**Background**

Laboratories that build their own microscopes on optical breadboards need a motorized focus mount. It raises and lowers an XY stage with its sample, for focusing and for image stacks. In transmitted light, a lamp and condenser stand on the table directly under the sample.

**Goals**

- Carry 14 kg centred on the optical axis through 38 mm of vertical travel, at up to 14 mm/s, with 400 N of rated thrust.
- Read position to 0.2 µm or finer, unaffected by lost motion in the drive.
- If power fails at full speed downward, stop the full load within 2 mm and hold it.
- Let the user bring in each end of travel by at least 10 mm, by hand, from outside. A broken limit wire must stop the axis.
- Convert to reflected light by removing parts, with the same stages then directly above the mount.
- Run 5 km of travel before any wearing part is changed.

**Constraints**

- Under the sample: a free cylinder of 55 mm radius and 150 mm height above the table, at the lowest position. Light opening at least 80 x 70 mm.
- Width at most 175 mm. Nothing more than 80 mm behind the optical axis, on the side away from the mount. Stage face never above 250 mm from the table. Mass at most 5 kg.
- Table: M6 holes on a 25 mm grid, with at least 5 mm of adjustment toward the optical axis.
- XY stages: M4 holes on rectangles of 113 x 120, 134 x 90 and 70 x 110 mm, centred 3, 3 and 6 mm from the optical axis toward the mount.
- The existing separate controller drives a two-phase stepper, 24 V at 1 A a phase. Its cables end in a 15-way D connector for motor and limits, and a 12-pin M12 connector for position.
- Indoor laboratory, clean and dry.
- 120 units a year. Parts and assembly below 1,800 euros a unit; dedicated tooling below 3,000 euros in all.

The designer's answer:

**What the overhang does to everything else**

1. **Loads.** The payload weighs 14 × 9.81 = 137 N. With about 2.2 kg of moving structure, the drive lifts 159 N. The light path keeps the support out from under the sample, so the load also bends whatever guides it.

2. **One column beside the light path.** Two columns either side of the condenser would avoid the overhang, but they need 110 + 2 × 58 = 226 mm of width against 175. A second column on the far side would reach 55 + 58 = 113 mm behind the optical axis against 80. I use one column, 87 x 58 x 165 mm, with the optical axis 125 mm behind its centre.

3. **Carriage on the column's front.** A rear carriage would shorten the arm to about 100 mm. But its bracket, of the same size, would reach 73 mm behind the column's centre and leave the condenser 52 mm of radius; it needs 55. At the front, the arm from rollers to optical axis is 150 mm. The screw lifts 29 mm nearer the axis, so the guides take 137 × 0.121 = 16.6 N m. The bracket passes either side of the column, so its shelf encloses the column's top on three sides. That also gives the reflected-light version: the stage plate fits the shelf directly, on the same six screws.

4. **The column drops through a window.** The extension plate has two equal windows, 89 x 80 mm and 125 mm apart. The column enters the front one with 1 mm a side. At the lower hard stop its top is still 1 mm below the extension's upper face.

**Moving in fractions of a micrometre under 17 N m**

5. **Guides.** A dovetail about 100 mm long would press with 166 N on each of two faces. At a friction of 0.15 that is 50 N, reversing with every change of direction. Two crossed-roller ways with 3 mm rollers avoid it. The rails are 125 mm long and the cages 102 mm, so at 19 mm from the middle the rails still overlap by 106 mm and every roller stays between them. Five set screws in the right wall preload them. The right rail's taps stand 0.3 mm inward, so that a way under its nominal width can still be closed.

6. **Screw.** An 8 mm ground ball screw with 1 mm lead turns at 840 rpm for 14 mm/s. At 90 % efficiency, lifting takes 159 × 0.001 / (2π × 0.9) = 0.028 N m. Nut, bearings and friction disc add at most 0.018 + 0.004 + 0.038, so the total is 0.09 N m. The 42 mm stepper holds 0.26 N m and should give about 0.14 at this speed.

7. **Holding without a brake.** The load drives the screw back with 0.023 N m. Nut and bearings may drag with only 0.014, so a falling load would not stop. A switched brake about 30 mm long on the motor would raise the stage face from 224.5 to about 254 mm, past the limit, and costs more than a disc. An acetal disc turns with the screw instead, pressed by a wave spring onto a step in the bearing's retaining ring. It adds at least 14 N × 5.5 mm × 0.2 = 0.015 N m, for 0.029 in all. A 2 mm lead would double the back-driving torque and defeat this.

8. **Thrust path.** At stall the motor can push with about 1,300 N. A matched pair of angular-contact bearings takes it in a block that also carries the motor. One 4 mm dowel passes it to the column: 1,300 / 12.6 mm² = 103 MPa in shear. The block swings about this dowel for alignment. The nut block's heel rises 17.5 mm past its two M4 screws, so a stalled lift loads each with 1,300 × 28.5 / 17.5 / 2 = 1,060 N, and a stalled descent, on a lever of 15.5 mm, with 1,195 N.

9. **Position and ends.** A glass scale on the carriage is read through the column's front wall, so lost motion in the screw drops out. The scale is 54 mm long for 41 mm between hard stops. Two normally closed switches slide in slots in the right wall, each under a thumb screw. A cam passes their plungers sideways, so an overrun crushes nothing. Polyurethane buffers touch at 20 mm; flat metal stops the axis at 20.5 mm.

**Spending on machining, not on tools**

10. **Material and process.** Castings for column and bracket would save metal, but patterns for both, with machining fixtures, would use up the 3,000 euros. Everything structural is milled from 6061-T6. Steel would nearly triple the mass of these pieces and break the 5 kg limit. The bracket is one block, because bolted ribs would add joints to the arm.

11. **Wiring.** All of it stays on the fixed side. A passive junction board links the D connector, motor and switches. The M12 socket's lead plugs into the read head. Two clips hold the motor lead and the upper switch's slack.

**Making**

- Column: hollowed first, so that it settles; then both rail seats are finished in one holding.
- Carriage: rail faces, upper end, nut-block groove and scale slot in one holding.
- Bearing block: bearing seat, ring thread, motor pilot and mounting face in one holding.
- Extension and stage plates: stress-relieved plate, both faces skimmed.
- Rear cover: laser-cut 5052 sheet. Retaining ring, spacer and thumb screws: turned stainless steel.
- Bought: ways, ball screw, bearings, motor, coupling, wave spring, switches, buffers, encoder and connectors.

**Assembly and service**

1. Fit read head, socket, board and switches in the column.
2. Build the drive on the bench and insert it from the rear, its screws snug.
3. Fit the ways and carriage; set the preload from the middle outward, and tighten the right rail.
4. Gauge the free nut block at both ends of travel, swing the bearing block until the readings agree within 0.01 mm, and tighten it.
5. At the top of travel, tighten the nut block, then the nut's flange through two holes in the column's foot.
6. Set the encoder gap on a 1 mm shim.
7. Fit connector box and cover, then base, bracket and plates. Set the limits.

The drive comes out from the rear with the guides undisturbed, but must be aligned again. The friction disc comes out once motor and coupling are off; the bearings stay clamped.

**Check against the brief**

- 14 kg over 38 mm: travel met, with limits set at 19.1 mm either way. Roller load is to be checked against the way maker's rating.
- 14 mm/s and 400 N: to be tested. (0.14 − 0.06) × 2π × 0.9 / 0.001 gives about 450 N.
- Position: met, 0.1 µm at the carriage. The scale is 148.5 mm from the optical axis, so 1 µrad of guide pitch moves the sample 0.15 µm unseen; the pitch over the stroke must be measured.
- Power failure: to be tested on every unit; about 0.5 mm estimated.
- Limits: met, 11.3 mm of adjustment each; a broken wire reads as a trip.
- Reflected light: still open. Over the stroke the column's top stays 0.5 mm below the stage face, before tolerances. At the lower hard stop it stands 1 mm proud and could strike the stage, so the stage plate must be thickened by more than that.
- 5 km: to be tested. Disc wear and the nut's loss of drag decide, as holding has only 0.029 − 0.023 = 0.006 N m to spare.
- Condenser room: met, 64.5 mm radius and 165.5 mm height at the lower hard stop. Opening: met, 89 x 80 mm.
- 70 mm behind the axis, face at 226 mm at the upper hard stop: met. Width: 155 mm without cable plugs, but not shown with them. They have 41 mm beyond the connector box, so the controller's plugs must be measured, and angled ones used if they are longer. Mass: about 4.4 kg estimated, to be weighed.
- Table: met, 6 mm of adjustment. Stage holes and controller connections: met.
- Cost: not costed; pieces, assembly and machining fixtures must be priced against both limits before release. Milling from stock, the disc in place of a brake and bought ways serve it.

Weak spots I accept:

- The extension bends mostly beside its front window, in two strips 27.5 x 11.5 mm, only 10 mm thick next to the shelf. Under full payload these strips alone tilt it about 1 mrad and lower the sample about 0.1 mm.
- The disc's drag can cause up to 1 µm of lag, which the controller must correct from the encoder. Whether the existing one can is a question for the buyer.
- The rails are open, so the mount suits clean, dry surroundings only.
- Alignment takes a skilled fitter.

design.py (build123d, millimetres) builds the pieces and their assembly, and ends with product, the parts list, where each made piece names the folder of its shop programs. Its other words: bodies: what moves as one, the first standing still; joins: how the copies of a body hold; joints: a tree, each at 0 in the pose drawn; after: joints that move first; holds_by: the pair that keeps a setting, or hand, or load; stops: copies that meet at the end of a range; couples: gears, screws, belts and cables; followers: pushed along until they touch; cables: drawn only; order: each copy with the way it comes from, and how far; show: about six seconds of the product at work; stands: false if it is held, hung or bolted down; mounted: what a wall, door or bench holds; hosted: borne by the machine named in part_of; part_of: the larger machine; carries: the load of its use; yearly: how many are made in a year; spec: the ratings, loads, sizes and flows of such a product; aside: pushed off its place meanwhile; drives: what moves each axis; tools: tool points with their payload; unit: two parts of one bought reducer or screw; tolerances: datums, sizes and fits that matter, by piece. Part 1 of 2:

FILE: design.py
"""Motorized focus mount for transmitted light.

A stepper in the column turns a ball screw, which lifts a carriage on two crossed-roller ways.
A ribbed bracket and an extension plate hold the stage plate out behind the column.
The column's axis is x = y = 0, and the carriage stands at mid stroke.
"""

from math import cos, radians, sin, sqrt, tan

from build123d import *


UP, DOWN, FRONT, REAR, RIGHT, LEFT = (0, 0, 1), (0, 0, -1), (0, -1, 0), (0, 1, 0), (1, 0, 0), (-1, 0, 0)
SIDES = (-1, 1)
STANDING = (Align.CENTER, Align.CENTER, Align.MIN)
HANGING = (Align.CENTER, Align.CENTER, Align.MAX)

# Metric fasteners, by thread diameter
PITCH = {2: 0.4, 3: 0.5, 4: 0.7, 5: 0.8, 6: 1}
CLEARANCE = {2: 2.4, 3: 3.4, 4: 4.5, 5: 5.5, 6: 6.6}
COUNTERBORE = {2: 4.2, 3: 6.2, 4: 8, 5: 10}
CAP_HEAD = {2: (3.8, 1.5), 3: (5.5, 2.5), 4: (7, 3), 5: (8.5, 4), 6: (10, 5)}  # ISO 4762: head, key
WASHER = {4: (4.3, 9, 0.8), 6: (6.4, 12, 1.6)}  # ISO 7089: bore, outside, thickness
NECKED_L, NECKED_HEAD, NECK_D, NECK_L = 12, 5, 2.3, 7  # the rail maker's M3 screw, which floats 0.5 in a rail
COUNTERSINK_D = 6.72  # ISO 10642 M3
RUN_OUT = 3  # pitches of core hole under a blind thread
LEAD_IN = 0.3
PIN_PRESS = 0.02  # holes for pressed m6 pins are reamed so much under size

# Axis
STROKE, LEAD, OVERRUN = 38, 1, 1
PAYLOAD_KG, SPEED, MOTOR_VOLTS, MOTOR_AMPS = 14, 14, 24, 1

# Base
BASE_W, BASE_D, BASE_T, BASE_R, BASE_Y = 155, 125, 15, 6, -2
NOTCH_W, NOTCH_D, NOTCH_ANGLE = 80, 42, 15  # the carriage's foot dips into the notch
SEAT_W, SEAT_D, SEAT_DEPTH, SEAT_R, PRONG_R = 101, 63, 4, 4.5, 3
RELIEF_D, RELIEF_SETBACK = 9, 2
TABLE_X, TABLE_Y, TABLE_TRAVEL, TABLE_SCREW_L = 125, 100, 6, 25  # M6 breadboard, 25 mm grid
FOOT_X, FOOT_YS, FOOT_CBORE, FOOT_TAP = 37, (-21, 12), 5.5, 10
SEAT_Z = BASE_T - SEAT_DEPTH
TABLE_Z = TABLE_SCREW_L - BASE_T - WASHER[6][2]  # the table screws reach down to z = 0
FOOT_Z = TABLE_Z + SEAT_Z

# Column; heights inside it count from its foot
COLUMN_W, COLUMN_D, COLUMN_H = 87, 58, 165
SIDE_X, FACE_Y, BACK_Y = COLUMN_W / 2, -COLUMN_D / 2, COLUMN_D / 2
CHANNEL_W, CHANNEL_Y = 63, FACE_Y + 9
RECESS_W, RECESS_Y = 74, BACK_Y - 3.5
CAVITY_X, CAVITY_R, CAVITY_TOP = 30, 8.5, COLUMN_H - 2
CAVITY_FOOT, BOARD_FLOOR_Y = 4, -11  # thick wall behind the board
ACCESS_D = 7  # holes in the foot, under the ball nut's screws
WALL_FOOT, WALL_Y = 33, -15  # wall that carries the drive
MOTOR_BAY_FOOT, MOTOR_BAY_Y = 128, -17.5  # room for the motor
COVER_T, COVER_GAP, COVER_X, COVER_ZS, COVER_TAP = 1.5, 0.3, 33.5, (12, 88, 153), 6

# Crossed-roller ways, 3 mm rollers, 18 x 8 section
RAIL_L, RAIL_H, WAY_W, WAY_GAP, WAY_X = 125, 8, 18, 1.4, 30.5
WAY_Y, WAY_Z = FACE_Y + RAIL_H / 2, 91.5
RAIL_PITCH, RAIL_HOLES, RAIL_HOLE_X, RAIL_CBORE_D, RAIL_CBORE, RAIL_TAP = 25, 5, 5.5, 6, 3.1, 8.5
RAIL_SEAT_FOOT, RAIL_SEAT_R, PRELOAD_GAP = 24, 3, 0.2
WAY_UNDER = 0.3  # a way may be so much under width; the preloaded rail's taps stand that far inward, so it can close 0.8
END_X, END_D, END_H, END_L = 4.5, 7, 2, 5
ROLLER_D, ROLLER_L, ROLLER_PITCH, ROLLERS, CAGE_T, CAGE_W, CAGE_L = 3, 2.8, 5, 20, 0.5, 7, 102
RAIL_ZS = [(i - (RAIL_HOLES - 1) / 2) * RAIL_PITCH for i in range(RAIL_HOLES)]
RAIL_SEAT_Y = FACE_Y + RAIL_H

# Carriage; its origin is the middle of the face that lies on the inner rails
CARRIAGE_W, CARRIAGE_L, CARRIAGE_T, CARRIAGE_CBORE = 60, 143, 7.5, 4.5
SPINE_W, SPINE_T = 2 * WAY_X - WAY_W, 5.5  # shoulders for the inner rails
MOUNT_X, MOUNT_ZS = 18, (13, 38, 63)
NUT_SCREW_X, NUT_SCREW_Z = 8, -23
NUT_SCREW_BORE = 5  # the nut block floats 0.5 sideways until its screws are tightened
KEY_DEPTH, KEY_PLAY = 1, 0.4  # groove whose upper flank bears on the nut block and squares it
CARRIAGE_Y = FACE_Y - CARRIAGE_T

# Bracket; its origin is on the column's axis, level with the shelf's top
SHELF_W, SHELF_T, SHELF_REAR, SHELF_RISE = 137, 10, 8.5, 85
BRACKET_H, UPRIGHT_Y, MOUNT_CBORE, WEB_R = 96, -49, 6.5, 5
RIB_T, RIB_TOE, SLOPE_START = 9, 3, 20
GUSSET_T, GUSSET_TOE_Y = 10, -29.5
GUSSET_R = 5.5
WING_T, WING_H, WING_R = 9, 60, 10
LEDGE_D, LEDGE_R = 4, 8.5  # ledge that rests on the carriage's end and levels the shelf
SHELF_Z = WAY_Z + SHELF_RISE
LEDGE_Z = CARRIAGE_L / 2 - SHELF_RISE

# Extension plate and stage plate; each origin is the middle of a window, on the seat face
PLATE_W, PLATE_FRONT, PLATE_REAR, PLATE_CORNER = 144, -73, 70, 5
WINDOW_W, WINDOW_D, WINDOW_R, REACH = 89, 80, 10, 125
EXTENSION_T, STAGE_T, LIP_H, LIP_GAP = 10, 8, 1.5, 0.7
REBATE_Y, REBATE_DEPTH, REBATE_R = 47.5, LIP_H + 0.1, 4
SHELF_SEAT_REAR, STAGE_CBORE = 13, 4.5
PLATE_HOLE_X, PLATE_HOLE_YS = 63.5, (-58, -32, -6)
STAGE_PATTERNS = [(56.5, (-63, 57)), (67, (-48, 42)), (35, (-61, 49))]  # M4, for XY stages
LIP_X = SHELF_W / 2 + LIP_GAP

# Drive: everything from here to the limit switches is inside the column
SCREW_Y, SCREW_D, SCREW_FOOT, SHOULDER_D = 4, 8, 28, 9
JOURNAL_D, JOURNAL_PITCH, DRIVE_END_D, SCREW_KEY = 6, 0.75, 4.5, 4
JOURNAL_FLATS, FLATS_L = 4.6, 4  # they drive the friction disc
BALL_NUT_D, BALL_NUT_L, FLANGE_D, FLANGE_FLATS, FLANGE_T, FLANGE_PCD = 14, 16, 27, 18, 4, 21  # ball nut 0801
NUT_BLOCK_W, NUT_BLOCK_H, NUT_BLOCK_TAIL = 23, 13, 19.5
NUT_SEAT_W, NUT_SEAT_L = BALL_NUT_D + 0.05, 15  # a slot: the nut centres the block sideways, and floats fore and aft until its flange is tightened
HEEL_T, HEEL_H, NUT_SCREW_RISE, HEEL_GAP = 14.5, 33, 15.5, 1  # the heel rises past its screws, so the lift can't pry it off the carriage
NUT_BLOCK_TAP, FLANGE_TAP = 10, 7
BUFFER_D, BUFFER_T, BUFFER_SEAT_D, BUFFER_PROUD = 8, 3, 9, 0.5  # squeezed flush, a buffer leaves the rest to the block's flat face
SLOT_W, SLOT_R = 30, 3
BEARING_D, BEARING_W, INNER_RING_D, OUTER_RING_BORE = 17, 6, 9.5, 13.5  # 706
BLOCK_W, BLOCK_H, BLOCK_LIP, BLOCK_THROAT, SEAT_MOUTH = 42, 42, 2, 14, 0.5
BLOCK_REBATE_X, BLOCK_REBATE, BLOCK_WINDOW, BLOCK_WINDOW_R = 12, 11, 16, 3.5
EARS_W, EAR_T, BLOCK_HOLE_X, BLOCK_SCREW_ZS = 56, 5.5, 24.5, (16, 36)
DOWEL_Z, DOWEL_D, DOWEL_L, DOWEL_SUNK, DOWEL_DEPTH = 31, 4, 10, 5, 5.5  # in line with the screw: it takes the thrust, and the block is aligned about it
RING_D, RING_PITCH, RING_H, RING_SLOT_W, RING_SLOT = 20, 1, 9, 2.5, 1.2
RING_NOSE_D, RING_NOSE_L = 16.6, 4.5  # the plain nose reaches past the thread's run-out to the bearings
TRACK_Z, TRACK_T, TRACK_BORE = 6, 1, 8  # the friction disc runs on this step inside the retaining ring
DISC_D, DISC_T, DISC_RIM, DISC_PLAY, DISC_HOLE_R = 13.4, 1.5, 1, 0.1, 1.2
WAVE_D, WAVE_BORE, WAVE_POCKET, WAVE_FREE = 9.5, 7.5, 10, 4  # wave spring for a 10 mm pocket, 9 N/mm
SPACER_D, SPACER_BORE, SPACER_H, LOCKNUT_H = SHOULDER_D, 6.1, 1.5, 3
COUPLING_D, COUPLING_L, HUB_L, HUB_SCREW_X, HUB_SEAT, SHAFT_IN = 16, 16, 5.5, 5, 2, 7
MOTOR_W, MOTOR_L, MOTOR_HOLES, PILOT_D, PILOT_H, SHAFT_D, SHAFT_L, MOTOR_TAP = 42, 33, 31, 22, 2, 5, 10, 5  # NEMA 17
ROTOR_D, ROTOR_L, MOTOR_BELL, POD_T, POD_H = 25.6, 17, 8, 6, 7
HARD_STOP = STROKE / 2 + OVERRUN + BUFFER_PROUD
NUT_BLOCK_Z = WAY_Z + NUT_SCREW_Z - NUT_SCREW_RISE
NUT_BLOCK_NOSE = FACE_Y + SPINE_T - KEY_DEPTH - SCREW_Y
HEEL_BACK = NUT_BLOCK_NOSE + HEEL_T
LOWER_BUFFER_Y, UPPER_BUFFER_Y = (CHANNEL_Y + BOARD_FLOOR_Y) / 2 - SCREW_Y, (NUT_SEAT_L / 2 + NUT_BLOCK_TAIL) / 2
SLOT_FOOT, SLOT_TOP = NUT_BLOCK_Z - HARD_STOP, NUT_BLOCK_Z + HEEL_H + HARD_STOP + HEEL_GAP
BLOCK_Z = NUT_BLOCK_Z + NUT_BLOCK_H + HARD_STOP
BLOCK_FACE = WALL_Y - SCREW_Y
BEARING_Z = BLOCK_Z + BLOCK_LIP
RING_Z = BEARING_Z + 2 * BEARING_W
COUPLING_Z = RING_Z + RING_H + 0.5
DISC_Z = RING_Z + TRACK_Z
WAVE_H = COUPLING_Z - DISC_Z - DISC_T
MOTOR_Z = BLOCK_Z + BLOCK_H
PILOT_FLOOR = COUPLING_Z - BLOCK_Z
RING_CORE_FLOOR = RING_Z - BLOCK_Z + SEAT_MOUTH
RING_TAP_FLOOR = RING_CORE_FLOOR + 1.5 * RING_PITCH

# Limit switches
LIMIT_SLOTS = [(19.5, 35), (9.5, 70.5)]  # y, z: lower and upper
LIMIT_SLOT_W, LIMIT_SLOT_L, DISH_W, DISH_DEPTH, DISH_R = 5.2, 18, 15, 2, 1.5
LIMIT_ZS = (30, 75)  # where the thumb screws are clamped
LIMIT_SPARE = 0.35  # slot left beyond each limit's setting for the full stroke
THUMB_D, THUMB_H, COLLAR_D, COLLAR_H = 10, 3, 7, 3.2
THUMB_THREAD, THUMB_L, THUMB_NECK_D, THUMB_NECK_L = 4, 18, 3, 2
PIN_D, PIN_L, PIN_Z, PIN_SUNK = 5, 16, 7, 6
CARRIER_T, CARRIER_YS, CARRIER_ZS, CARRIER_EAR = 6.5, (-7.5, 4.5), (-10, 12), 6.5
SWITCH_L, SWITCH_H, SWITCH_T, SWITCH_HOLES, SWITCH_HOLE_X = 18.5, 6.5, 5.3, 13, 3.3
PLUNGER_D, PLUNGER_OUT, PLUNGER_TRAVEL = 2, 2.8, 2.1  # it trips after 0.8
STRIKER_T, STRIKER_W, STRIKER_L, CREST_H, CREST_L, RAMP_ANGLE = 2, 17, 25, 2.2, 12.8, 30
STRIKER_GROOVE, STRIKER_HOLE_ZS, STRIKER_TAP = 7, (3, 9), 5
STRIKER_Y, STRIKER_Z = (sum(pair) / 2 for pair in zip(*LIMIT_SLOTS))

ENCODER_HOLE_Y, ENCODER_HOLE_ZS, ENCODER_CBORE = -2.5, (25.5, 70.5), 7
SCALE_X, SCALE_W, SCALE_T, SCALE_L, SCALE_PLAY = 16.5, 6, 1.5, 54, 0.2
HEAD_W, HEAD_D, HEAD_L, HEAD_Z, HEAD_GAP, HEAD_HOLES, HEAD_TAP = 8, 13, 20, 52, 1, 12, 5
HEAD_HOLE_IN, HEAD_CBORE = 3, 2.2
HEAD_STOP_H = 1.5  # shoulder on the bracket for the head's back
PORT, PORT_H, PORT_WALL, PORT_PLUG_L = (2.9, 10), 4.3, 0.5, 5  # JST SH, 8 ways
ARM_W, ARM_END, STEM_L, STEM_GAP, ARM_R, HEAD_WINDOW_GAP = 9, 5, 18, 0.6, 3.5, 2
HEAD_Y = FACE_Y + SPINE_T + HEAD_GAP
ARM_T = CAVITY_X - SCALE_X - HEAD_W / 2

# Wiring
BOX_T, BOX_YS, BOX_ZS, BOX_R, BOX_EDGE_R = 13, (-22, 26), (7, 40), 3, 2
PLUG_Y, PLUG_FLANGE, PLUG_POSTS, PLUG_RECESS, PLUG_TAILS = 6, (30.8, 12.5, 0.8), 25, 2, 8  # D-sub shell E
PLUG_BODY, PLUG_CUTOUT = (19.3, 10.7), (20.2, 11.6)  # rear shell to IEC 60807-3, and its way through the box
BOX_POCKET, BOX_POCKET_DEPTH, BOX_POCKET_R, BOX_SCREWS, BOX_CBORE, BOX_TAP = (32, 14), 7, 3.5, 23, 7, 7
HARNESS_WINDOW, HARNESS_WINDOW_Y = (22, 14), 7
SOCKET_Y, SOCKET_Z, SOCKET_D, SOCKET_PITCH, SOCKET_L = 4, 51, 12, 1, 8  # M12 round connector
CLIP_Y, CLIP_Z = 13, 113.5
CLIP_T, CLIP_W, CLIP_H, CLIP_GROOVE, CLIP_GROOVES = 8, 18, 10, 3.4, 11
BOARD_W, BOARD_H, BOARD_T, BOARD_R, BOARD_Z = 38, 21, 1.6, 2, 15.5
BOARD_HOLES, BOARD_HOLE_RISE, BOARD_HOLE_D = 30, 3, 3.2
STANDOFF_H, STANDOFF_STUD, STANDOFF_TAP = 10, 5, 6
HEADER_PITCH, HEADER_D, HEADER_H, HEADER_OFFSET, PLUG_TOP, PIN_HOLE_D = 2, 4.5, 6, 0.55, 8, 0.75  # JST PH
HEADERS = {"J1": (8, 0, 6.5), "J2": (4, 7, -6), "J3": (2, -2, -6), "J4": (2, -9, -6)}  # ways, x, y on the board
BOX_Z = sum(BOX_ZS) / 2
BOARD_Y = BOARD_FLOOR_Y + STANDOFF_H


# Outlines, counter-clockwise: each corner is (u, v) or (u, v, radius)

def rect(u0, u1, v0, v1, r=0):
    return [(u0, v0, r), (u1, v0, r), (u1, v1, r), (u0, v1, r)]


def centred(w, h, r=0, at=(0, 0)):
    return rect(at[0] - w / 2, at[0] + w / 2, at[1] - h / 2, at[1] + h / 2, r)


def mirrored(corners):
    return [(-u, *rest) for u, *rest in reversed(corners)]


def symmetric(right_half):
    return right_half + mirrored(right_half)


def plate_outline(rear):
    x, c = PLATE_W / 2, PLATE_CORNER
    return symmetric([(x - c, PLATE_FRONT), (x, PLATE_FRONT + c), (x, rear - c), (x - c, rear)])


def notch_x(y):
    return NOTCH_W / 2 - (y - BASE_FRONT) * tan(radians(NOTCH_ANGLE))


BASE_FRONT = BASE_Y - BASE_D / 2
NOTCH = [(notch_x(BASE_FRONT + NOTCH_D), BASE_FRONT + NOTCH_D, BASE_R), (NOTCH_W / 2, BASE_FRONT, BASE_R)]
BASE_OUTLINE = symmetric(NOTCH + [(BASE_W / 2, BASE_FRONT, BASE_R), (BASE_W / 2, BASE_FRONT + BASE_D, BASE_R)])
SEAT_FRONT = BACK_Y - SEAT_D
BASE_SEAT = rect(SIDE_X - SEAT_W, SIDE_X, SEAT_FRONT, BACK_Y, SEAT_R)
SEAT_RELIEF = (SIDE_X, BACK_Y - RELIEF_SETBACK)  # lets the column's corner home against both datum walls
PRONG_TIP = [(notch_x(SEAT_FRONT - 2 * PRONG_R), SEAT_FRONT - 2 * PRONG_R), (notch_x(SEAT_FRONT), SEAT_FRONT, PRONG_R), (SIDE_X - SEAT_R, SEAT_FRONT)]

RAIL_BACK_X = WAY_X + WAY_W / 2
RAIL_SEATS = rect(-RAIL_BACK_X, RAIL_BACK_X + PRELOAD_GAP, RAIL_SEAT_FOOT, COLUMN_H + 2 * RAIL_SEAT_R, RAIL_SEAT_R)
CAVITY_STEPS = [(rect(-CAVITY_X, CAVITY_X, foot, CAVITY_TOP, CAVITY_R), floor)
                for foot, floor in ((CAVITY_FOOT, BOARD_FLOOR_Y), (WALL_FOOT, WALL_Y), (MOTOR_BAY_FOOT, MOTOR_BAY_Y))]
NUT_SLOT = rect(-SLOT_W / 2, SLOT_W / 2, SLOT_FOOT, SLOT_TOP, SLOT_R)
HEAD_WINDOW = rect(0, SCALE_X + HEAD_W / 2 + HEAD_WINDOW_GAP, HEAD_Z - HEAD_L / 2 - HEAD_WINDOW_GAP, HEAD_Z + HEAD_L / 2 + HEAD_WINDOW_GAP, SLOT_R)
HARNESS_WAY = centred(*HARNESS_WINDOW, BOX_POCKET_R, (HARNESS_WINDOW_Y, BOX_Z))

KEY_ZS = (NUT_BLOCK_Z - KEY_PLAY - WAY_Z, NUT_BLOCK_Z + HEEL_H - WAY_Z)
SCALE_SLOT = centred(SCALE_W + SCALE_PLAY, SCALE_L + SCALE_W, SCALE_W / 3, (SCALE_X, HEAD_Z - WAY_Z))

SHELF_X, RIB_X = SHELF_W / 2, WINDOW_W / 2
GUSSET_X = RIB_X + GUSSET_T
SHELF_CORNER = SHELF_X - PLATE_W / 2 + PLATE_CORNER
SHELF_OUTLINE = symmetric([(SHELF_X - SHELF_CORNER, PLATE_FRONT), (SHELF_X, PLATE_FRONT + SHELF_CORNER), (SHELF_X, SHELF_REAR)])
RIB_SECTION = symmetric([(RIB_X, -SHELF_T, WEB_R), (RIB_X, -BRACKET_H), (RIB_X + RIB_T, -BRACKET_H), (RIB_X + RIB_T, -SHELF_T, WEB_R), (SHELF_X, -SHELF_T), (SHELF_X, 0)])
WING_SECTION = symmetric([(GUSSET_X, -BRACKET_H), (GUSSET_X, -WING_H, WING_R), (SHELF_X, -SHELF_T), (SHELF_X, 0)])
GUSSET_SECTION = symmetric([(GUSSET_X, -BRACKET_H), (GUSSET_X, -SHELF_T, GUSSET_R), (SHELF_X, -SHELF_T), (SHELF_X, 0)])
CARRIAGE_SEAT = rect(-RIB_X, RIB_X, -BRACKET_H - 2 * LEDGE_R, LEDGE_Z, LEDGE_R)
RIB_SLOPE = [(PLATE_FRONT, -SLOPE_START), (UPRIGHT_Y - RIB_TOE, -BRACKET_H)]
GUSSET_SLOPE = [(GUSSET_TOE_Y, -BRACKET_H), (SHELF_REAR, -SLOPE_START)]

EXTENSION_REAR = REACH + PLATE_REAR
WINDOWS = [centred(WINDOW_W, WINDOW_D, WINDOW_R, (0, y)) for y in (0, REACH)]
SHELF_SEAT = rect(-LIP_X, LIP_X, PLATE_FRONT - 2 * REBATE_R, SHELF_SEAT_REAR, REBATE_R)
REBATE_W = PLATE_W / 2 - SHELF_X
REBATE = [(SHELF_X, EXTENSION_REAR), (SHELF_X, REBATE_Y + REBATE_W, REBATE_R), (PLATE_W / 2, REBATE_Y), (PLATE_W / 2, EXTENSION_REAR)]

BLOCK_OUTLINE = rect(-BLOCK_W / 2, BLOCK_W / 2, BLOCK_FACE, -BLOCK_FACE)
BLOCK_EARS = rect(-EARS_W / 2, EARS_W / 2, BLOCK_FACE, BLOCK_FACE + EAR_T)
BLOCK_ACCESS = centred(BLOCK_WINDOW, BLOCK_WINDOW - 1, BLOCK_WINDOW_R, (0, PILOT_FLOOR + COUPLING_L / 2))
HEEL_BAY = rect(-NUT_BLOCK_W / 2 - HEEL_GAP, NUT_BLOCK_W / 2 + HEEL_GAP, -2 * BLOCK_WINDOW_R, SLOT_TOP - BLOCK_Z + SLOT_R, BLOCK_WINDOW_R)
NUT_BLOCK_OUTLINE = symmetric([(NUT_BLOCK_W / 2, NUT_BLOCK_NOSE), (NUT_BLOCK_W / 2, NUT_BLOCK_TAIL, 1)])
NUT_SEAT = centred(NUT_SEAT_W, NUT_SEAT_L, NUT_SEAT_W / 2)
DISC_HOLE = centred(JOURNAL_FLATS + DISC_PLAY, JOURNAL_D + DISC_PLAY, DISC_HOLE_R)
RAMP_L = CREST_H / tan(radians(RAMP_ANGLE))
STRIKER_SECTION = [(0, -STRIKER_L / 2), (STRIKER_T, -STRIKER_L / 2), (STRIKER_T, -CREST_L / 2 - RAMP_L), (STRIKER_T + CREST_H, -CREST_L / 2),
                   (STRIKER_T + CREST_H, CREST_L / 2), (STRIKER_T, CREST_L / 2 + RAMP_L), (STRIKER_T, STRIKER_L / 2), (0, STRIKER_L / 2)]
STEM_Y = WALL_Y + STEM_GAP - ENCODER_HOLE_Y
ARM_ZS = (ENCODER_HOLE_ZS[0] - ARM_END - HEAD_Z, ENCODER_HOLE_ZS[1] + ARM_END - HEAD_Z)
ARM_OUTLINE = [(-ARM_W / 2, ARM_ZS[0], 1), (ARM_W / 2, ARM_ZS[0], 1), (ARM_W / 2, ARM_ZS[1], 1), (-ARM_W / 2, ARM_ZS[1], 1),
               (-ARM_W / 2, STEM_L / 2, ARM_R), (STEM_Y, STEM_L / 2, 1), (STEM_Y, -STEM_L / 2, 1), (-ARM_W / 2, -STEM_L / 2, ARM_R)]
HEAD_STOP_Y = HEAD_Y + HEAD_D - ENCODER_HOLE_Y
HEAD_STOP = rect(HEAD_STOP_Y, -ARM_W / 2, -STEM_L / 2, STEM_L / 2)
BOX_OUTLINE = rect(BOX_YS[0] - PLUG_Y, BOX_YS[1] - PLUG_Y, BOX_ZS[0] - BOX_Z, BOX_ZS[1] - BOX_Z, BOX_R)
PLUG_SEAT = centred(PLUG_FLANGE[0] + 2, PLUG_FLANGE[1] + 2, 2.5)
PLUG_HOLE = centred(*PLUG_CUTOUT, 2.5)
BOX_HOLLOW = centred(*BOX_POCKET, BOX_POCKET_R)
COVER_OUTLINE = centred(RECESS_W - 2 * COVER_GAP, COLUMN_H - COVER_GAP, 1, (0, (COLUMN_H + COVER_GAP) / 2))

# Hole patterns: the mouths, in each piece's own coordinates

TABLE_SLOTS = [(i * TABLE_X / 2, BASE_Y + j * TABLE_Y / 2) for j in SIDES for i in SIDES]
FOOT_HOLES = [(s * FOOT_X, y, 0) for y in FOOT_YS for s in SIDES]
OUTER_RAIL_HOLES = [(x, RAIL_SEAT_Y, WAY_Z + z) for x in (-WAY_X - RAIL_HOLE_X, WAY_X + RAIL_HOLE_X - WAY_UNDER) for z in RAIL_ZS]
PRELOAD_HOLES = [(SIDE_X, WAY_Y, WAY_Z + z) for z in RAIL_ZS]
BLOCK_HOLES = [(s * BLOCK_HOLE_X, BLOCK_FACE, z) for z in BLOCK_SCREW_ZS for s in SIDES]
BLOCK_DOWEL = (0, BLOCK_FACE, DOWEL_Z)
WALL_TAPS = [(x, CHANNEL_Y, BLOCK_Z + z) for x, y, z in BLOCK_HOLES]
WALL_DOWEL = (0, WALL_Y, BLOCK_Z + DOWEL_Z)
COVER_HOLES = [(s * COVER_X, RECESS_Y, z) for s in SIDES for z in COVER_ZS]
STANDOFF_HOLES = [(s * BOARD_HOLES / 2, BOARD_FLOOR_Y, BOARD_Z + BOARD_HOLE_RISE) for s in SIDES]
ENCODER_HOLES = [(SIDE_X, ENCODER_HOLE_Y, z) for z in ENCODER_HOLE_ZS]
CLIP_HOLES = {LEFT: (-SIDE_X, CLIP_Y, CLIP_Z), RIGHT: (SIDE_X, CLIP_Y, CLIP_Z)}
BOX_TAPS = [(-SIDE_X, PLUG_Y, BOX_Z + s * BOX_SCREWS / 2) for s in SIDES]
SOCKET_HOLE = (-SIDE_X, SOCKET_Y, SOCKET_Z)
INNER_RAIL_HOLES = [(s * (WAY_X - RAIL_HOLE_X), -CARRIAGE_T, z) for s in SIDES for z in RAIL_ZS]
NUT_SCREW_HOLES = [(s * NUT_SCREW_X, -CARRIAGE_T, NUT_SCREW_Z) for s in SIDES]
MOUNT_TAPS = [(s * MOUNT_X, -CARRIAGE_T, z) for s in SIDES for z in MOUNT_ZS]
MOUNT_HOLES = [(x, UPRIGHT_Y, z - SHELF_RISE) for x, y, z in MOUNT_TAPS]
PLATE_HOLES = [(s * PLATE_HOLE_X, y) for s in SIDES for y in PLATE_HOLE_YS]
STAGE_HOLES = [(s * x, y) for x, ys in STAGE_PATTERNS for y in ys for s in SIDES]
STAGE_SCREW_HOLES = [(x, y + REACH, -LIP_H) for x, y in PLATE_HOLES]
MOTOR_SCREWS = [(i * MOTOR_HOLES / 2, j * MOTOR_HOLES / 2) for i in SIDES for j in SIDES]
NUT_BLOCK_TAPS = [(s * NUT_SCREW_X, NUT_BLOCK_NOSE, NUT_SCREW_RISE) for s in SIDES]
FLANGE_HOLES = [(0, s * FLANGE_PCD / 2, 0) for s in SIDES]
ACCESS_HOLES = [(x, SCREW_Y + y, 0) for x, y, z in FLANGE_HOLES]
BUFFER_SEATS = {DOWN: (0, LOWER_BUFFER_Y, 0), UP: (0, UPPER_BUFFER_Y, NUT_BLOCK_H)}
STRIKER_TAPS = [(NUT_BLOCK_W / 2, STRIKER_Y - SCREW_Y, z) for z in STRIKER_HOLE_ZS]
STRIKER_HOLES = [(STRIKER_T, 0, NUT_BLOCK_Z + z - STRIKER_Z) for z in STRIKER_HOLE_ZS]
SWITCH_TAPS = [(-CARRIER_T - SWITCH_HOLE_X, CARRIER_YS[0], s * SWITCH_HOLES / 2) for s in SIDES]
ARM_TAPS = [(-ARM_T, 0, z - HEAD_Z) for z in ENCODER_HOLE_ZS]
HEAD_TAPS = [(-ARM_T, HEAD_STOP_Y - HEAD_HOLE_IN, s * HEAD_HOLES / 2) for s in SIDES]
BOX_HOLES = [(-BOX_T, 0, s * BOX_SCREWS / 2) for s in SIDES]
POST_TAPS = [(PLUG_RECESS - BOX_T, s * PLUG_POSTS / 2, 0) for s in SIDES]


def header_pins(ways):
    return [((i - (ways - 1) / 2) * HEADER_PITCH, 0) for i in range(ways)]


# Features

def across_x(x):
    """Sketch plane with u = y and v = z; it extrudes to the right."""
    return Plane.YZ.offset(x)


def across_y(y):
    """Sketch plane with u = x and v = z; it extrudes to the front."""
    return Plane.XZ.offset(-y)


def level(z):
    return Plane.XY.offset(z)


def sketch(corners, plane=Plane.XY):
    with BuildSketch(plane) as shape:
        Polygon(*[corner[:2] for corner in corners], align=None)
        for u, v, *radius in corners:
            if any(radius):
                fillet(shape.vertices().sort_by_distance((u, v, 0))[0], radius[0])
    return shape.sketch


def turned(profile):
    """Half section (radius, z) for a revolve about Z."""
    return sketch(profile, Plane.XZ)


def facing(point, out):
    """A place at point whose +z looks along out."""
    return Plane(origin=point, z_dir=out).location


def mouths(points, out):
    return Locations(*[facing(point, out) for point in points])


def drill_holes(points, out, d, depth):
    with mouths(points, out):
        Hole(d / 2, depth)


def tap_blind(points, out, d, depth):
    with mouths(points, out):
        Hole(d / 2, depth)
        Hole((d - PITCH[d]) / 2, depth + RUN_OUT * PITCH[d])


def counterbore(points, out, d, head_depth, depth, bore=None):
    with mouths(points, out):
        CounterBoreHole((bore or CLEARANCE[d]) / 2, COUNTERBORE[d] / 2, head_depth, depth)


def fit_holes(points, out, d, depth):
    """Reamed or bored holes with a lead-in."""
    with mouths(points, out):
        Hole(d / 2, depth)
        Cone(d / 2, d / 2 + LEAD_IN, LEAD_IN, align=HANGING, mode=Mode.SUBTRACT)


def hexagon(flats, z):
    with BuildSketch(level(z)) as shape:
        RegularPolygon(flats / 2, 6, major_radius=False)
    return shape.sketch


# Made pieces

def make_base():
    with BuildPart() as base:
        extrude(sketch(BASE_OUTLINE), BASE_T)
        extrude(sketch(BASE_SEAT, level(SEAT_Z)), SEAT_DEPTH, mode=Mode.SUBTRACT)
        extrude(sketch(symmetric(PRONG_TIP + [(SIDE_X - SEAT_R, 0)]), level(SEAT_Z)), SEAT_DEPTH, mode=Mode.SUBTRACT)
        drill_holes([(*SEAT_RELIEF, BASE_T)], UP, RELIEF_D, SEAT_DEPTH)
        with BuildSketch():
            with Locations(*TABLE_SLOTS):
                SlotCenterToCenter(TABLE_TRAVEL, CLEARANCE[6], rotation=90)
        extrude(amount=BASE_T, mode=Mode.SUBTRACT)
        counterbore(FOOT_HOLES, DOWN, 5, FOOT_CBORE, BASE_T)
    return base.part


def make_column():
    wall = SIDE_X - CAVITY_X
    with BuildPart() as dish:
        with BuildSketch(across_x(SIDE_X - DISH_DEPTH)):
            with Locations(*LIMIT_SLOTS):
                SlotCenterToCenter(LIMIT_SLOT_L, DISH_W, rotation=90)
        extrude(amount=DISH_DEPTH)
        fillet(dish.edges().group_by(Axis.X)[0], DISH_R)
    with BuildPart() as column:
        Box(COLUMN_W, COLUMN_D, COLUMN_H, align=STANDING)
        # Front: channel and rail seats
        extrude(sketch(rect(-CHANNEL_W / 2, CHANNEL_W / 2, FACE_Y, CHANNEL_Y)), COLUMN_H, mode=Mode.SUBTRACT)
        extrude(sketch(RAIL_SEATS, across_y(RAIL_SEAT_Y)), RAIL_H, mode=Mode.SUBTRACT)
        tap_blind(OUTER_RAIL_HOLES, FRONT, 3, RAIL_TAP)
        # Rear: cover recess and the stepped cavity
        extrude(sketch(rect(-RECESS_W / 2, RECESS_W / 2, RECESS_Y, BACK_Y)), COLUMN_H, mode=Mode.SUBTRACT)
        for corners, floor in CAVITY_STEPS:
            extrude(sketch(corners, across_y(BACK_Y)), BACK_Y - floor, mode=Mode.SUBTRACT)
        tap_blind(COVER_HOLES, REAR, 3, COVER_TAP)
        tap_blind(STANDOFF_HOLES, REAR, 3, STANDOFF_TAP)
        # Front wall: ways for the nut block and the read head, fixings of the bearing block
        for corners in (NUT_SLOT, HEAD_WINDOW):
            extrude(sketch(corners, across_y(BOARD_FLOOR_Y)), BOARD_FLOOR_Y - CHANNEL_Y, mode=Mode.SUBTRACT)
        drill_holes(WALL_TAPS, FRONT, 3, WALL_Y - CHANNEL_Y)
        fit_holes([WALL_DOWEL], REAR, DOWEL_D, WALL_Y - CHANNEL_Y)
        # Right wall: preload screws, limit slots, encoder screws
        drill_holes(PRELOAD_HOLES, RIGHT, 3, SIDE_X - RAIL_BACK_X)
        add(dish.part, mode=Mode.SUBTRACT)
        with BuildSketch(across_x(CAVITY_X)):
            with Locations(*LIMIT_SLOTS):
                SlotCenterToCenter(LIMIT_SLOT_L, LIMIT_SLOT_W, rotation=90)
        extrude(amount=wall, mode=Mode.SUBTRACT)
        counterbore(ENCODER_HOLES, RIGHT, 3, ENCODER_CBORE, wall)
        for out, point in CLIP_HOLES.items():
            with mouths([point], out):
                CounterSinkHole(CLEARANCE[3] / 2, COUNTERSINK_D / 2, wall, 90)
        # Left wall: connectors
        extrude(sketch(HARNESS_WAY, across_x(-SIDE_X)), wall, mode=Mode.SUBTRACT)
        tap_blind(BOX_TAPS, LEFT, 3, BOX_TAP)
        drill_holes([SOCKET_HOLE], LEFT, SOCKET_D, wall)
        # Foot: base screws, and the driver's way to the ball nut
        tap_blind(FOOT_HOLES, DOWN, 5, FOOT_TAP)
        drill_holes(ACCESS_HOLES, DOWN, ACCESS_D, CAVITY_FOOT)
    return column.part


def make_rear_cover():
    with BuildPart() as cover:
        extrude(sketch(COVER_OUTLINE), COVER_T)
        drill_holes([(x, z, COVER_T) for x, y, z in COVER_HOLES], UP, CLEARANCE[3], COVER_T)
    return cover.part


def make_connector_box():
    with BuildPart() as box:
        extrude(sketch(BOX_OUTLINE, across_x(-BOX_T)), BOX_T)
        fillet(box.edges().group_by(Axis.X)[0], BOX_EDGE_R)
        extrude(sketch(BOX_HOLLOW, across_x(0)), -BOX_POCKET_DEPTH, mode=Mode.SUBTRACT)
        extrude(sketch(PLUG_SEAT, across_x(-BOX_T)), PLUG_RECESS, mode=Mode.SUBTRACT)
        extrude(sketch(PLUG_HOLE, across_x(-BOX_T)), BOX_T, mode=Mode.SUBTRACT)
        drill_holes(POST_TAPS, LEFT, 3, BOX_T)
        counterbore(BOX_HOLES, LEFT, 3, BOX_CBORE, BOX_T)
    return box.part


def make_carriage():
    with BuildPart() as carriage:
        extrude(sketch(centred(CARRIAGE_W, CARRIAGE_L), across_y(0)), CARRIAGE_T)
        extrude(sketch(centred(SPINE_W, CARRIAGE_L), across_y(SPINE_T)), SPINE_T)
        extrude(sketch(rect(-SPINE_W / 2, SPINE_W / 2, *KEY_ZS), across_y(SPINE_T)), KEY_DEPTH, mode=Mode.SUBTRACT)
        extrude(sketch(SCALE_SLOT, across_y(SPINE_T)), SCALE_T, mode=Mode.SUBTRACT)
        counterbore(INNER_RAIL_HOLES, FRONT, 4, CARRIAGE_CBORE, CARRIAGE_T + SPINE_T)
        counterbore(NUT_SCREW_HOLES, FRONT, 4, CARRIAGE_CBORE, CARRIAGE_T + SPINE_T, NUT_SCREW_BORE)
        drill_holes(MOUNT_TAPS, FRONT, 5, CARRIAGE_T + SPINE_T)
    return carriage.part


def make_bracket():
    with BuildPart() as bracket:
        extrude(sketch(RIB_SECTION, across_y(UPRIGHT_Y)), UPRIGHT_Y - PLATE_FRONT)
        extrude(sketch(WING_SECTION, across_y(UPRIGHT_Y + WING_T)), WING_T)
        extrude(sketch(GUSSET_SECTION, across_y(SHELF_REAR)), SHELF_REAR - UPRIGHT_Y)
        # Taper of ribs and gussets, and the room for the column between the gussets
        extrude(sketch([(PLATE_FRONT, 0), *RIB_SLOPE, *GUSSET_SLOPE, (SHELF_REAR, 0)], across_x(0)), SHELF_X, both=True, mode=Mode.INTERSECT)
        extrude(sketch(rect(-RIB_X, RIB_X, CARRIAGE_Y + LEDGE_D, SHELF_REAR)), -BRACKET_H, mode=Mode.SUBTRACT)
        extrude(sketch(CARRIAGE_SEAT, across_y(CARRIAGE_Y)), -LEDGE_D, mode=Mode.SUBTRACT)
        chamfer(bracket.edges().filter_by(Axis.Z).group_by(Axis.Y)[0].filter_by(lambda e: abs(e.center().X) > GUSSET_X), SHELF_CORNER)
        counterbore(MOUNT_HOLES, FRONT, 5, MOUNT_CBORE, CARRIAGE_Y - UPRIGHT_Y)
        drill_holes([(x, y, 0) for x, y in PLATE_HOLES], UP, CLEARANCE[4], SHELF_T)
    return bracket.part


def make_extension_plate():
    with BuildPart() as plate:
        extrude(sketch(plate_outline(EXTENSION_REAR), level(-LIP_H)), LIP_H + EXTENSION_T)
        extrude(sketch(SHELF_SEAT), -LIP_H, mode=Mode.SUBTRACT)
        for corners in (REBATE, mirrored(REBATE)):
            extrude(sketch(corners, level(EXTENSION_T)), -REBATE_DEPTH, mode=Mode.SUBTRACT)
        for corners in WINDOWS:
            extrude(sketch(corners), EXTENSION_T, both=True, mode=Mode.SUBTRACT)
        drill_holes([(x, y, EXTENSION_T) for x, y in PLATE_HOLES], UP, 4, EXTENSION_T)
        counterbore(STAGE_SCREW_HOLES, DOWN, 4, STAGE_CBORE, LIP_H + EXTENSION_T)
    return plate.part


def make_stage_plate():
    with BuildPart() as plate:
        extrude(sketch(plate_outline(PLATE_REAR), level(-LIP_H)), LIP_H + STAGE_T)
        extrude(sketch(rect(-LIP_X, LIP_X, PLATE_FRONT, PLATE_REAR)), -LIP_H, mode=Mode.SUBTRACT)
        extrude(sketch(WINDOWS[0]), STAGE_T, mode=Mode.SUBTRACT)
        drill_holes([(x, y, STAGE_T) for x, y in PLATE_HOLES + STAGE_HOLES], UP, 4, STAGE_T)
    return plate.part


def make_bearing_block():
    """Carries both thrust bearings and the motor on one bored axis. Its ears are screwed from the rear, so the drive comes out that way."""
    with BuildPart() as block:
        extrude(sketch(BLOCK_OUTLINE), BLOCK_H)
        extrude(sketch(BLOCK_EARS), BLOCK_H)
        top = [(0, 0, BLOCK_H)]
        fit_holes(top, UP, PILOT_D, BLOCK_H - PILOT_FLOOR)
        drill_holes(top, UP, RING_D, BLOCK_H - RING_TAP_FLOOR)
        drill_holes(top, UP, RING_D - RING_PITCH, BLOCK_H - RING_CORE_FLOOR)
        fit_holes([(0, 0, RING_CORE_FLOOR)], UP, BEARING_D, RING_CORE_FLOOR - BLOCK_LIP)
        drill_holes(top, UP, BLOCK_THROAT, BLOCK_H)
        # Rebates for the heads of the motor screws, bay for the nut block's heel, window for the coupling's key
        rebate = rect(BLOCK_REBATE_X, EARS_W / 2, BLOCK_FACE, -BLOCK_FACE)
        for corners in (rebate, mirrored(rebate)):
            extrude(sketch(corners), BLOCK_REBATE, mode=Mode.SUBTRACT)
        extrude(sketch(HEEL_BAY, across_y(HEEL_BACK + HEEL_GAP)), HEEL_BACK + HEEL_GAP - BLOCK_FACE, mode=Mode.SUBTRACT)
        extrude(sketch(BLOCK_ACCESS, across_y(-BLOCK_FACE)), -BLOCK_FACE - DRIVE_END_D, mode=Mode.SUBTRACT)
        drill_holes([(x, y, BLOCK_H) for x, y in MOTOR_SCREWS], UP, CLEARANCE[3], BLOCK_H)
        drill_holes(BLOCK_HOLES, FRONT, CLEARANCE[3], EAR_T)
        fit_holes([BLOCK_DOWEL], FRONT, DOWEL_D - PIN_PRESS, DOWEL_DEPTH)
    return block.part


def make_retaining_ring():
    """Its nose clamps the bearings' outer rings. The locknut turns under the track, and the friction disc on it."""
    r, nose, bore, c = RING_D / 2, RING_NOSE_D / 2, TRACK_BORE / 2, 0.6 * RING_PITCH
    with BuildPart() as ring:
        revolve(turned([(bore, 0), (nose - LEAD_IN, 0), (nose, LEAD_IN), (nose, RING_NOSE_L), (r - c, RING_NOSE_L), (r, RING_NOSE_L + c),
                        (r, RING_H - c), (r - c, RING_H), (bore, RING_H)]), Axis.Z)
        drill_holes([(0, 0, 0)], DOWN, BLOCK_THROAT, TRACK_Z - TRACK_T)
        fit_holes([(0, 0, RING_H)], UP, BLOCK_THROAT, RING_H - TRACK_Z)
        extrude(sketch(centred(RING_D, RING_SLOT_W), level(RING_H)), -RING_SLOT, mode=Mode.SUBTRACT)
    return ring.part


def make_friction_disc():
    """It turns with the screw and runs dry on the retaining ring. Its rim centres the wave spring."""
    with BuildPart() as disc:
        Cylinder(DISC_D / 2, DISC_T + DISC_RIM, align=STANDING)
        fit_holes([(0, 0, DISC_T + DISC_RIM)], UP, WAVE_POCKET, DISC_RIM)
        extrude(sketch(DISC_HOLE), DISC_T, mode=Mode.SUBTRACT)
    return disc.part


def make_bearing_spacer():
    with BuildPart() as spacer:
        Cylinder(SPACER_D / 2, SPACER_H, align=STANDING)
        Hole(SPACER_BORE / 2)
    return spacer.part


def make_nut_block():
    """Its underside stops on the end of the column's slot, and its top on the bearing block."""
    with BuildPart() as block:
        extrude(sketch(NUT_BLOCK_OUTLINE), NUT_BLOCK_H)
        extrude(sketch(rect(-NUT_BLOCK_W / 2, NUT_BLOCK_W / 2, NUT_BLOCK_NOSE, HEEL_BACK)), HEEL_H)
        with BuildSketch():
            SlotOverall(NUT_SEAT_L, NUT_SEAT_W, rotation=90)
        extrude(amount=NUT_BLOCK_H, mode=Mode.SUBTRACT)
        chamfer(block.faces().sort_by(Axis.Z)[0].inner_wires()[0].edges(), LEAD_IN)
        tap_blind(FLANGE_HOLES, DOWN, 3, FLANGE_TAP)
        tap_blind(NUT_BLOCK_TAPS, FRONT, 4, NUT_BLOCK_TAP)
        tap_blind(STRIKER_TAPS, RIGHT, 3, STRIKER_TAP)
        for out, point in BUFFER_SEATS.items():
            drill_holes([point], out, BUFFER_SEAT_D, BUFFER_T - BUFFER_PROUD)
    return block.part


def make_striker():
    """Two cams, with the screw heads between them. At every setting a switch trips before the buffer touches, and stays tripped up to the stop."""
    with BuildPart() as striker:
        extrude(sketch(STRIKER_SECTION, across_y(0)), STRIKER_W / 2, both=True)
        extrude(sketch(centred(STRIKER_GROOVE, STRIKER_L), across_x(STRIKER_T)), CREST_H, mode=Mode.SUBTRACT)
        drill_holes(STRIKER_HOLES, RIGHT, CLEARANCE[3], STRIKER_T)
    return striker.part


def make_switch_carrier():
    with BuildPart() as carrier:
        extrude(sketch(rect(*CARRIER_YS, *CARRIER_ZS), across_x(0)), -CARRIER_T)
        extrude(sketch(rect(CARRIER_YS[0], -SWITCH_T / 2, *CARRIER_ZS), across_x(-CARRIER_T)), -CARRIER_EAR)
        drill_holes([(0, 0, 0)], RIGHT, THUMB_THREAD, CARRIER_T)
        fit_holes([(0, 0, PIN_Z)], RIGHT, PIN_D - PIN_PRESS, CARRIER_T)
        drill_holes(SWITCH_TAPS, FRONT, 3, -SWITCH_T / 2 - CARRIER_YS[0])
    return carrier.part


def make_thumb_screw():
    head, collar, neck, shank, top, c = THUMB_D / 2, COLLAR_D / 2, THUMB_NECK_D / 2, THUMB_THREAD / 2, COLLAR_H + THUMB_H, LEAD_IN
    with BuildPart() as screw:
        revolve(turned([(0, -THUMB_L), (neck, -THUMB_L), (shank, shank - neck - THUMB_L), (shank, -THUMB_NECK_L), (neck, -THUMB_NECK_L), (neck, 0),
                        (collar, 0), (collar, COLLAR_H), (head - c, COLLAR_H), (head, COLLAR_H + c), (head, top - c), (head - c, top), (0, top)]), Axis.Z)
    return screw.part


def make_encoder_bracket():
    """The read head is screwed on against the shoulder. Its gap is set by sliding the bracket on the two necked screws, 0.55 either way."""
    with BuildPart() as bracket:
        extrude(sketch(ARM_OUTLINE, across_x(0)), -ARM_T)
        extrude(sketch(HEAD_STOP, across_x(-ARM_T)), -HEAD_STOP_H)
        drill_holes(ARM_TAPS, LEFT, 3, ARM_T)
        tap_blind(HEAD_TAPS, LEFT, 2, HEAD_TAP)
    return bracket.part


def make_cable_clip():
    """Two grooves that close against the column's wall."""
    with BuildPart() as clip:
        Box(CLIP_T, CLIP_W, CLIP_H, align=(Align.MAX, Align.CENTER, Align.CENTER))
        with GridLocations(0, CLIP_GROOVES, 1, 2):
            Box(CLIP_GROOVE, CLIP_GROOVE, CLIP_H, align=(Align.MAX, Align.CENTER, Align.CENTER), mode=Mode.SUBTRACT)
        drill_holes([(0, 0, 0)], RIGHT, 3, CLIP_T)
    return clip.part


def make_junction_board():
    with BuildPart() as board:
        extrude(sketch(centred(BOARD_W, BOARD_H, BOARD_R)), BOARD_T)
        with Locations((0, BOARD_HOLE_RISE)), GridLocations(BOARD_HOLES, 0, 2, 1):
            Hole(BOARD_HOLE_D / 2)
        with Locations(*[(x + u, y + v) for ways, x, y in HEADERS.values() for u, v in header_pins(ways)]):
            Hole(PIN_HOLE_D / 2)
    return board.part


# Bought pieces, to their catalogue sizes

def make_cap_screw(d, length):
    (head, key), tip, edge = CAP_HEAD[d], min(0.12 * d, 0.6), d / 10
    with BuildPart() as screw:
        revolve(turned([(0, -length), (d / 2 - tip, -length), (d / 2, tip - length), (d / 2, 0), (head / 2, 0), (head / 2, d - edge), (head / 2 - edge, d), (0, d)]), Axis.Z)
        extrude(hexagon(key, d), -0.55 * d, mode=Mode.SUBTRACT)
    return screw.part


def make_necked_screw():
    head, neck, c = NECKED_HEAD / 2, NECK_D / 2, 1.5 - NECK_D / 2
    with BuildPart() as screw:
        revolve(turned([(0, -NECKED_L), (neck, -NECKED_L), (1.5, c - NECKED_L), (1.5, -NECK_L - c), (neck, -NECK_L), (neck, 0),
                        (head, 0), (head, 3 - LEAD_IN), (head - LEAD_IN, 3), (0, 3)]), Axis.Z)
        extrude(hexagon(CAP_HEAD[3][1], 3), -1.6, mode=Mode.SUBTRACT)
    return screw.part


def make_button_screw(length):
    with BuildPart() as screw:
        with BuildSketch(Plane.XZ):
            with BuildLine():
                Polyline((1.2, 1.65), (0, 1.65), (0, -length), (1.15, -length), (1.5, 0.35 - length), (1.5, 0), (2.85, 0), (2.85, 0.25))
                RadiusArc((2.85, 0.25), (1.2, 1.65), -3)
            make_face()
        revolve(axis=Axis.Z)
        extrude(hexagon(2, 1.65), -1, mode=Mode.SUBTRACT)
    return screw.part

def make_countersunk_screw(length):
    with BuildPart() as screw:
        revolve(turned([(0, -length), (1.2, -length), (1.5, 0.3 - length), (1.5, 1.5 - COUNTERSINK_D / 2), (COUNTERSINK_D / 2, 0), (0, 0)]), Axis.Z)
        extrude(hexagon(2, 0), -1.3, mode=Mode.SUBTRACT)
    return screw.part


def make_set_screw(length):
    with BuildPart() as screw:
        Cylinder(1.5, length, align=HANGING)
        chamfer(screw.edges().sort_by(Axis.Z)[0], 0.35)
        extrude(hexagon(1.5, 0), -1.5, mode=Mode.SUBTRACT)
    return screw.part


def make_washer(d):
    bore, outside, thickness = WASHER[d]
    with BuildPart() as washer:
        Cylinder(outside / 2, thickness, align=STANDING)
        Hole(bore / 2)
    return washer.part


def make_wave_spring():
    with BuildPart() as spring:
        Cylinder(WAVE_D / 2, WAVE_H, align=STANDING)
        Hole(WAVE_BORE / 2)
    return spring.part


def make_pin(d, length):
    with BuildPart() as pin:
        Cylinder(d / 2, length, align=STANDING)
        chamfer(pin.edges().filter_by(GeomType.CIRCLE), d / 10)
    return pin.part


def make_locknut():
    with BuildPart() as nut:
        extrude(hexagon(10, 0), LOCKNUT_H)
        revolve(turned([(JOURNAL_D / 2, 0), (5, 0), (6, 0.6), (6, LOCKNUT_H - 0.6), (5, LOCKNUT_H), (JOURNAL_D / 2, LOCKNUT_H)]), Axis.Z, mode=Mode.INTERSECT)
    return nut.part


def make_rail(hole_d):
    """The origin is on the rollers' line. An M4 screw takes the rail's thread, and a necked M3 screw passes through its core."""
    face, back, y, c = WAY_GAP / 2, WAY_W / 2, RAIL_H / 2, LEAD_IN
    apex, rack = (ROLLER_D + 0.02) / sqrt(2), 0.3
    half = [(back, y - c), (back - c, y), (face + c, y), (face, y - c), (face, apex - face), (apex - rack, rack), (apex + rack / 2, rack)]
    with BuildPart() as rail:
        extrude(sketch(half + [(u, -v) for u, v in reversed(half)]), RAIL_L / 2, both=True)
        with mouths([(RAIL_HOLE_X, -y, z) for z in RAIL_ZS], FRONT):
            CounterBoreHole(hole_d / 2, RAIL_CBORE_D / 2, RAIL_CBORE, RAIL_H)
        for s in SIDES:
            drill_holes([(END_X, 0, s * RAIL_L / 2)], (0, 0, s), 3, END_L + 1.5)
    return rail.part


def make_roller_cage():
    """Rollers crossed in turn at right angles, in a flanged plate."""
    with BuildPart() as cage:
        Box(CAGE_T, CAGE_W, CAGE_L)
        with GridLocations(0, CAGE_W - CAGE_T, 1, 2):
            Box(2 * CAGE_T, CAGE_T, CAGE_L)
        with Locations(*[facing((0, 0, (i - (ROLLERS - 1) / 2) * ROLLER_PITCH), (1, (-1) ** i, 0)) for i in range(ROLLERS)]):
            Cylinder(ROLLER_D / 2, ROLLER_L)
    return cage.part


def make_end_screw():
    with BuildPart() as screw:
        Cylinder(END_D / 2, END_H, align=STANDING)
        chamfer(screw.edges().sort_by(Axis.Z)[-1], LEAD_IN)
        Cylinder(1.5, END_L, align=HANGING)
        extrude(hexagon(2, END_H), -1.3, mode=Mode.SUBTRACT)
    return screw.part


def make_ball_screw():
    """The origin is on the bearing shoulder. A key in the foot holds it against the locknut's spanner."""
    r, shoulder, journal, end, c = SCREW_D / 2, SHOULDER_D / 2, JOURNAL_D / 2, DRIVE_END_D / 2, LEAD_IN
    foot, step = SCREW_FOOT - BEARING_Z, COUPLING_Z - BEARING_Z
    with BuildPart() as screw:
        revolve(turned([(0, foot), (r - 2 * c, foot), (r, foot + 2 * c), (r, -BLOCK_LIP), (shoulder, -BLOCK_LIP), (shoulder, 0), (journal, 0),
                        (journal, step - c), (journal - c, step), (end, step), (end, step + SHAFT_IN - c), (end - c, step + SHAFT_IN), (0, step + SHAFT_IN)]), Axis.Z)
        extrude(hexagon(SCREW_KEY, foot), SCREW_KEY, mode=Mode.SUBTRACT)
        flat = rect(JOURNAL_FLATS / 2, journal, -journal, journal)
        for corners in (flat, mirrored(flat)):
            extrude(sketch(corners, level(step)), -FLATS_L, mode=Mode.SUBTRACT)
    return screw.part


def make_ball_nut():
    with BuildPart() as nut:
        with BuildSketch():
            Circle(FLANGE_D / 2)
            Rectangle(FLANGE_FLATS, FLANGE_D, mode=Mode.INTERSECT)
        extrude(amount=-FLANGE_T)
        Cylinder(BALL_NUT_D / 2, BALL_NUT_L - FLANGE_T, align=STANDING)
        chamfer(nut.edges().sort_by(Axis.Z)[-1], LEAD_IN)
        Hole((SCREW_D + 0.1) / 2)
        drill_holes(FLANGE_HOLES, UP, CLEARANCE[3], FLANGE_T)
    return nut.part


def make_inner_ring():
    with BuildPart() as ring:
        Cylinder(INNER_RING_D / 2, BEARING_W, align=STANDING)
        Hole(JOURNAL_D / 2)
    return ring.part


def make_outer_ring():
    """With its ball set, which lies back from the faces."""
    r, bore, race, w, c = BEARING_D / 2, OUTER_RING_BORE / 2, INNER_RING_D / 2 + 0.03, BEARING_W, LEAD_IN
    with BuildPart() as ring:
        revolve(turned([(bore, 0), (r - c, 0), (r, c), (r, w - c), (r - c, w), (bore, w), (bore, w - 2 * c), (race, w - 2 * c), (race, 2 * c), (bore, 2 * c)]), Axis.Z)
    return ring.part


HUB_SCREWS = [(HUB_SCREW_X, HUB_SEAT, z) for z in (HUB_L / 2, COUPLING_L - HUB_L / 2)]


def make_coupling():
    """Two clamp hubs on a slit, flexible middle."""
    with BuildPart() as coupling:
        Cylinder(COUPLING_D / 2, COUPLING_L, align=STANDING)
        for z in (HUB_L, COUPLING_L / 2 - 0.5, COUPLING_L - HUB_L - 1):
            revolve(turned(rect(SHAFT_D, COUPLING_D / 2, z, z + 1)), Axis.Z, mode=Mode.SUBTRACT)
        drill_holes([(0, 0, 0)], DOWN, DRIVE_END_D, COUPLING_L / 2)
        drill_holes([(0, 0, COUPLING_L)], UP, SHAFT_D, COUPLING_L / 2)
        for z in (0, COUPLING_L - HUB_L - 1):
            extrude(sketch(rect(0, COUPLING_D / 2, -0.3, 0.3), level(z)), HUB_L + 1, mode=Mode.SUBTRACT)
        with mouths(HUB_SCREWS, REAR):
            Cylinder(2, COUPLING_D, align=STANDING, mode=Mode.SUBTRACT)
            Hole(CLEARANCE[2] / 2, HUB_SEAT)
            Hole(1, COUPLING_D)
    return coupling.part


def make_motor_stator():
    """The origin is on the mounting face; the shaft points down."""
    def frame(cut):
        w = MOTOR_W / 2
        return symmetric([(w - cut, -w), (w, cut - w), (w, w - cut), (w - cut, w)])

    with BuildPart() as stator:
        extrude(sketch(frame(5)), MOTOR_L)
        for z in (0, MOTOR_L - MOTOR_BELL):
            extrude(sketch(frame(3), level(z)), MOTOR_BELL)
        Cylinder(PILOT_D / 2, PILOT_H, align=HANGING)
        chamfer(stator.edges().sort_by(Axis.Z)[0], LEAD_IN)
        extrude(sketch(rect(-MOTOR_W / 2 - POD_T, -MOTOR_W / 2, -POD_T, POD_T), level(MOTOR_L - MOTOR_BELL - 2)), POD_H)
        with Locations((0, 0, MOTOR_L / 2)):
            Cylinder(ROTOR_D / 2 + 0.2, ROTOR_L + 1, mode=Mode.SUBTRACT)
        Hole((SHAFT_D + 0.06) / 2)
        drill_holes([(x, y, 0) for x, y in MOTOR_SCREWS], DOWN, 3, MOTOR_TAP)
    return stator.part


def make_motor_rotor():
    with BuildPart() as rotor:
        with Locations((0, 0, -SHAFT_L)):
            Cylinder(SHAFT_D / 2, SHAFT_L + MOTOR_L - 1, align=STANDING)
        chamfer(rotor.edges().sort_by(Axis.Z)[0], LEAD_IN)
        with Locations((0, 0, MOTOR_L / 2)):
            Cylinder(ROTOR_D / 2, ROTOR_L)
    return rotor.part


def make_switch_case():
    """The origin is under the plunger, which points along -x."""
    with BuildPart() as case:
        Box(SWITCH_H, SWITCH_T, SWITCH_L, align=(Align.MAX, Align.CENTER, Align.CENTER))
        drill_holes([(-SWITCH_H, 0, 0)], LEFT, PLUNGER_D + 0.1, SWITCH_H / 2 + PLUNGER_TRAVEL)
        drill_holes([(-SWITCH_HOLE_X, 0, z) for x, y, z in SWITCH_TAPS], REAR, 3.3, SWITCH_T)
    return case.part


def make_switch_plunger():
    with BuildPart() as plunger:
        with BuildSketch():
            with BuildLine():
                Polyline((PLUNGER_D / 2 - PLUNGER_OUT, PLUNGER_D / 2), (SWITCH_H / 2, PLUNGER_D / 2), (SWITCH_H / 2, 0), (-PLUNGER_OUT, 0))
                RadiusArc((-PLUNGER_OUT, 0), (PLUNGER_D / 2 - PLUNGER_OUT, PLUNGER_D / 2), PLUNGER_D / 2)
            make_face()
        revolve(axis=Axis.X)
    return plunger.part


def make_buffer():
    with BuildPart() as buffer:
        Cylinder(BUFFER_D / 2, BUFFER_T, align=HANGING)
    return buffer.part


def make_encoder_scale():
    with BuildPart() as glass:
        Box(SCALE_W, SCALE_T, SCALE_L, align=(Align.CENTER, Align.MAX, Align.CENTER))
    return glass.part
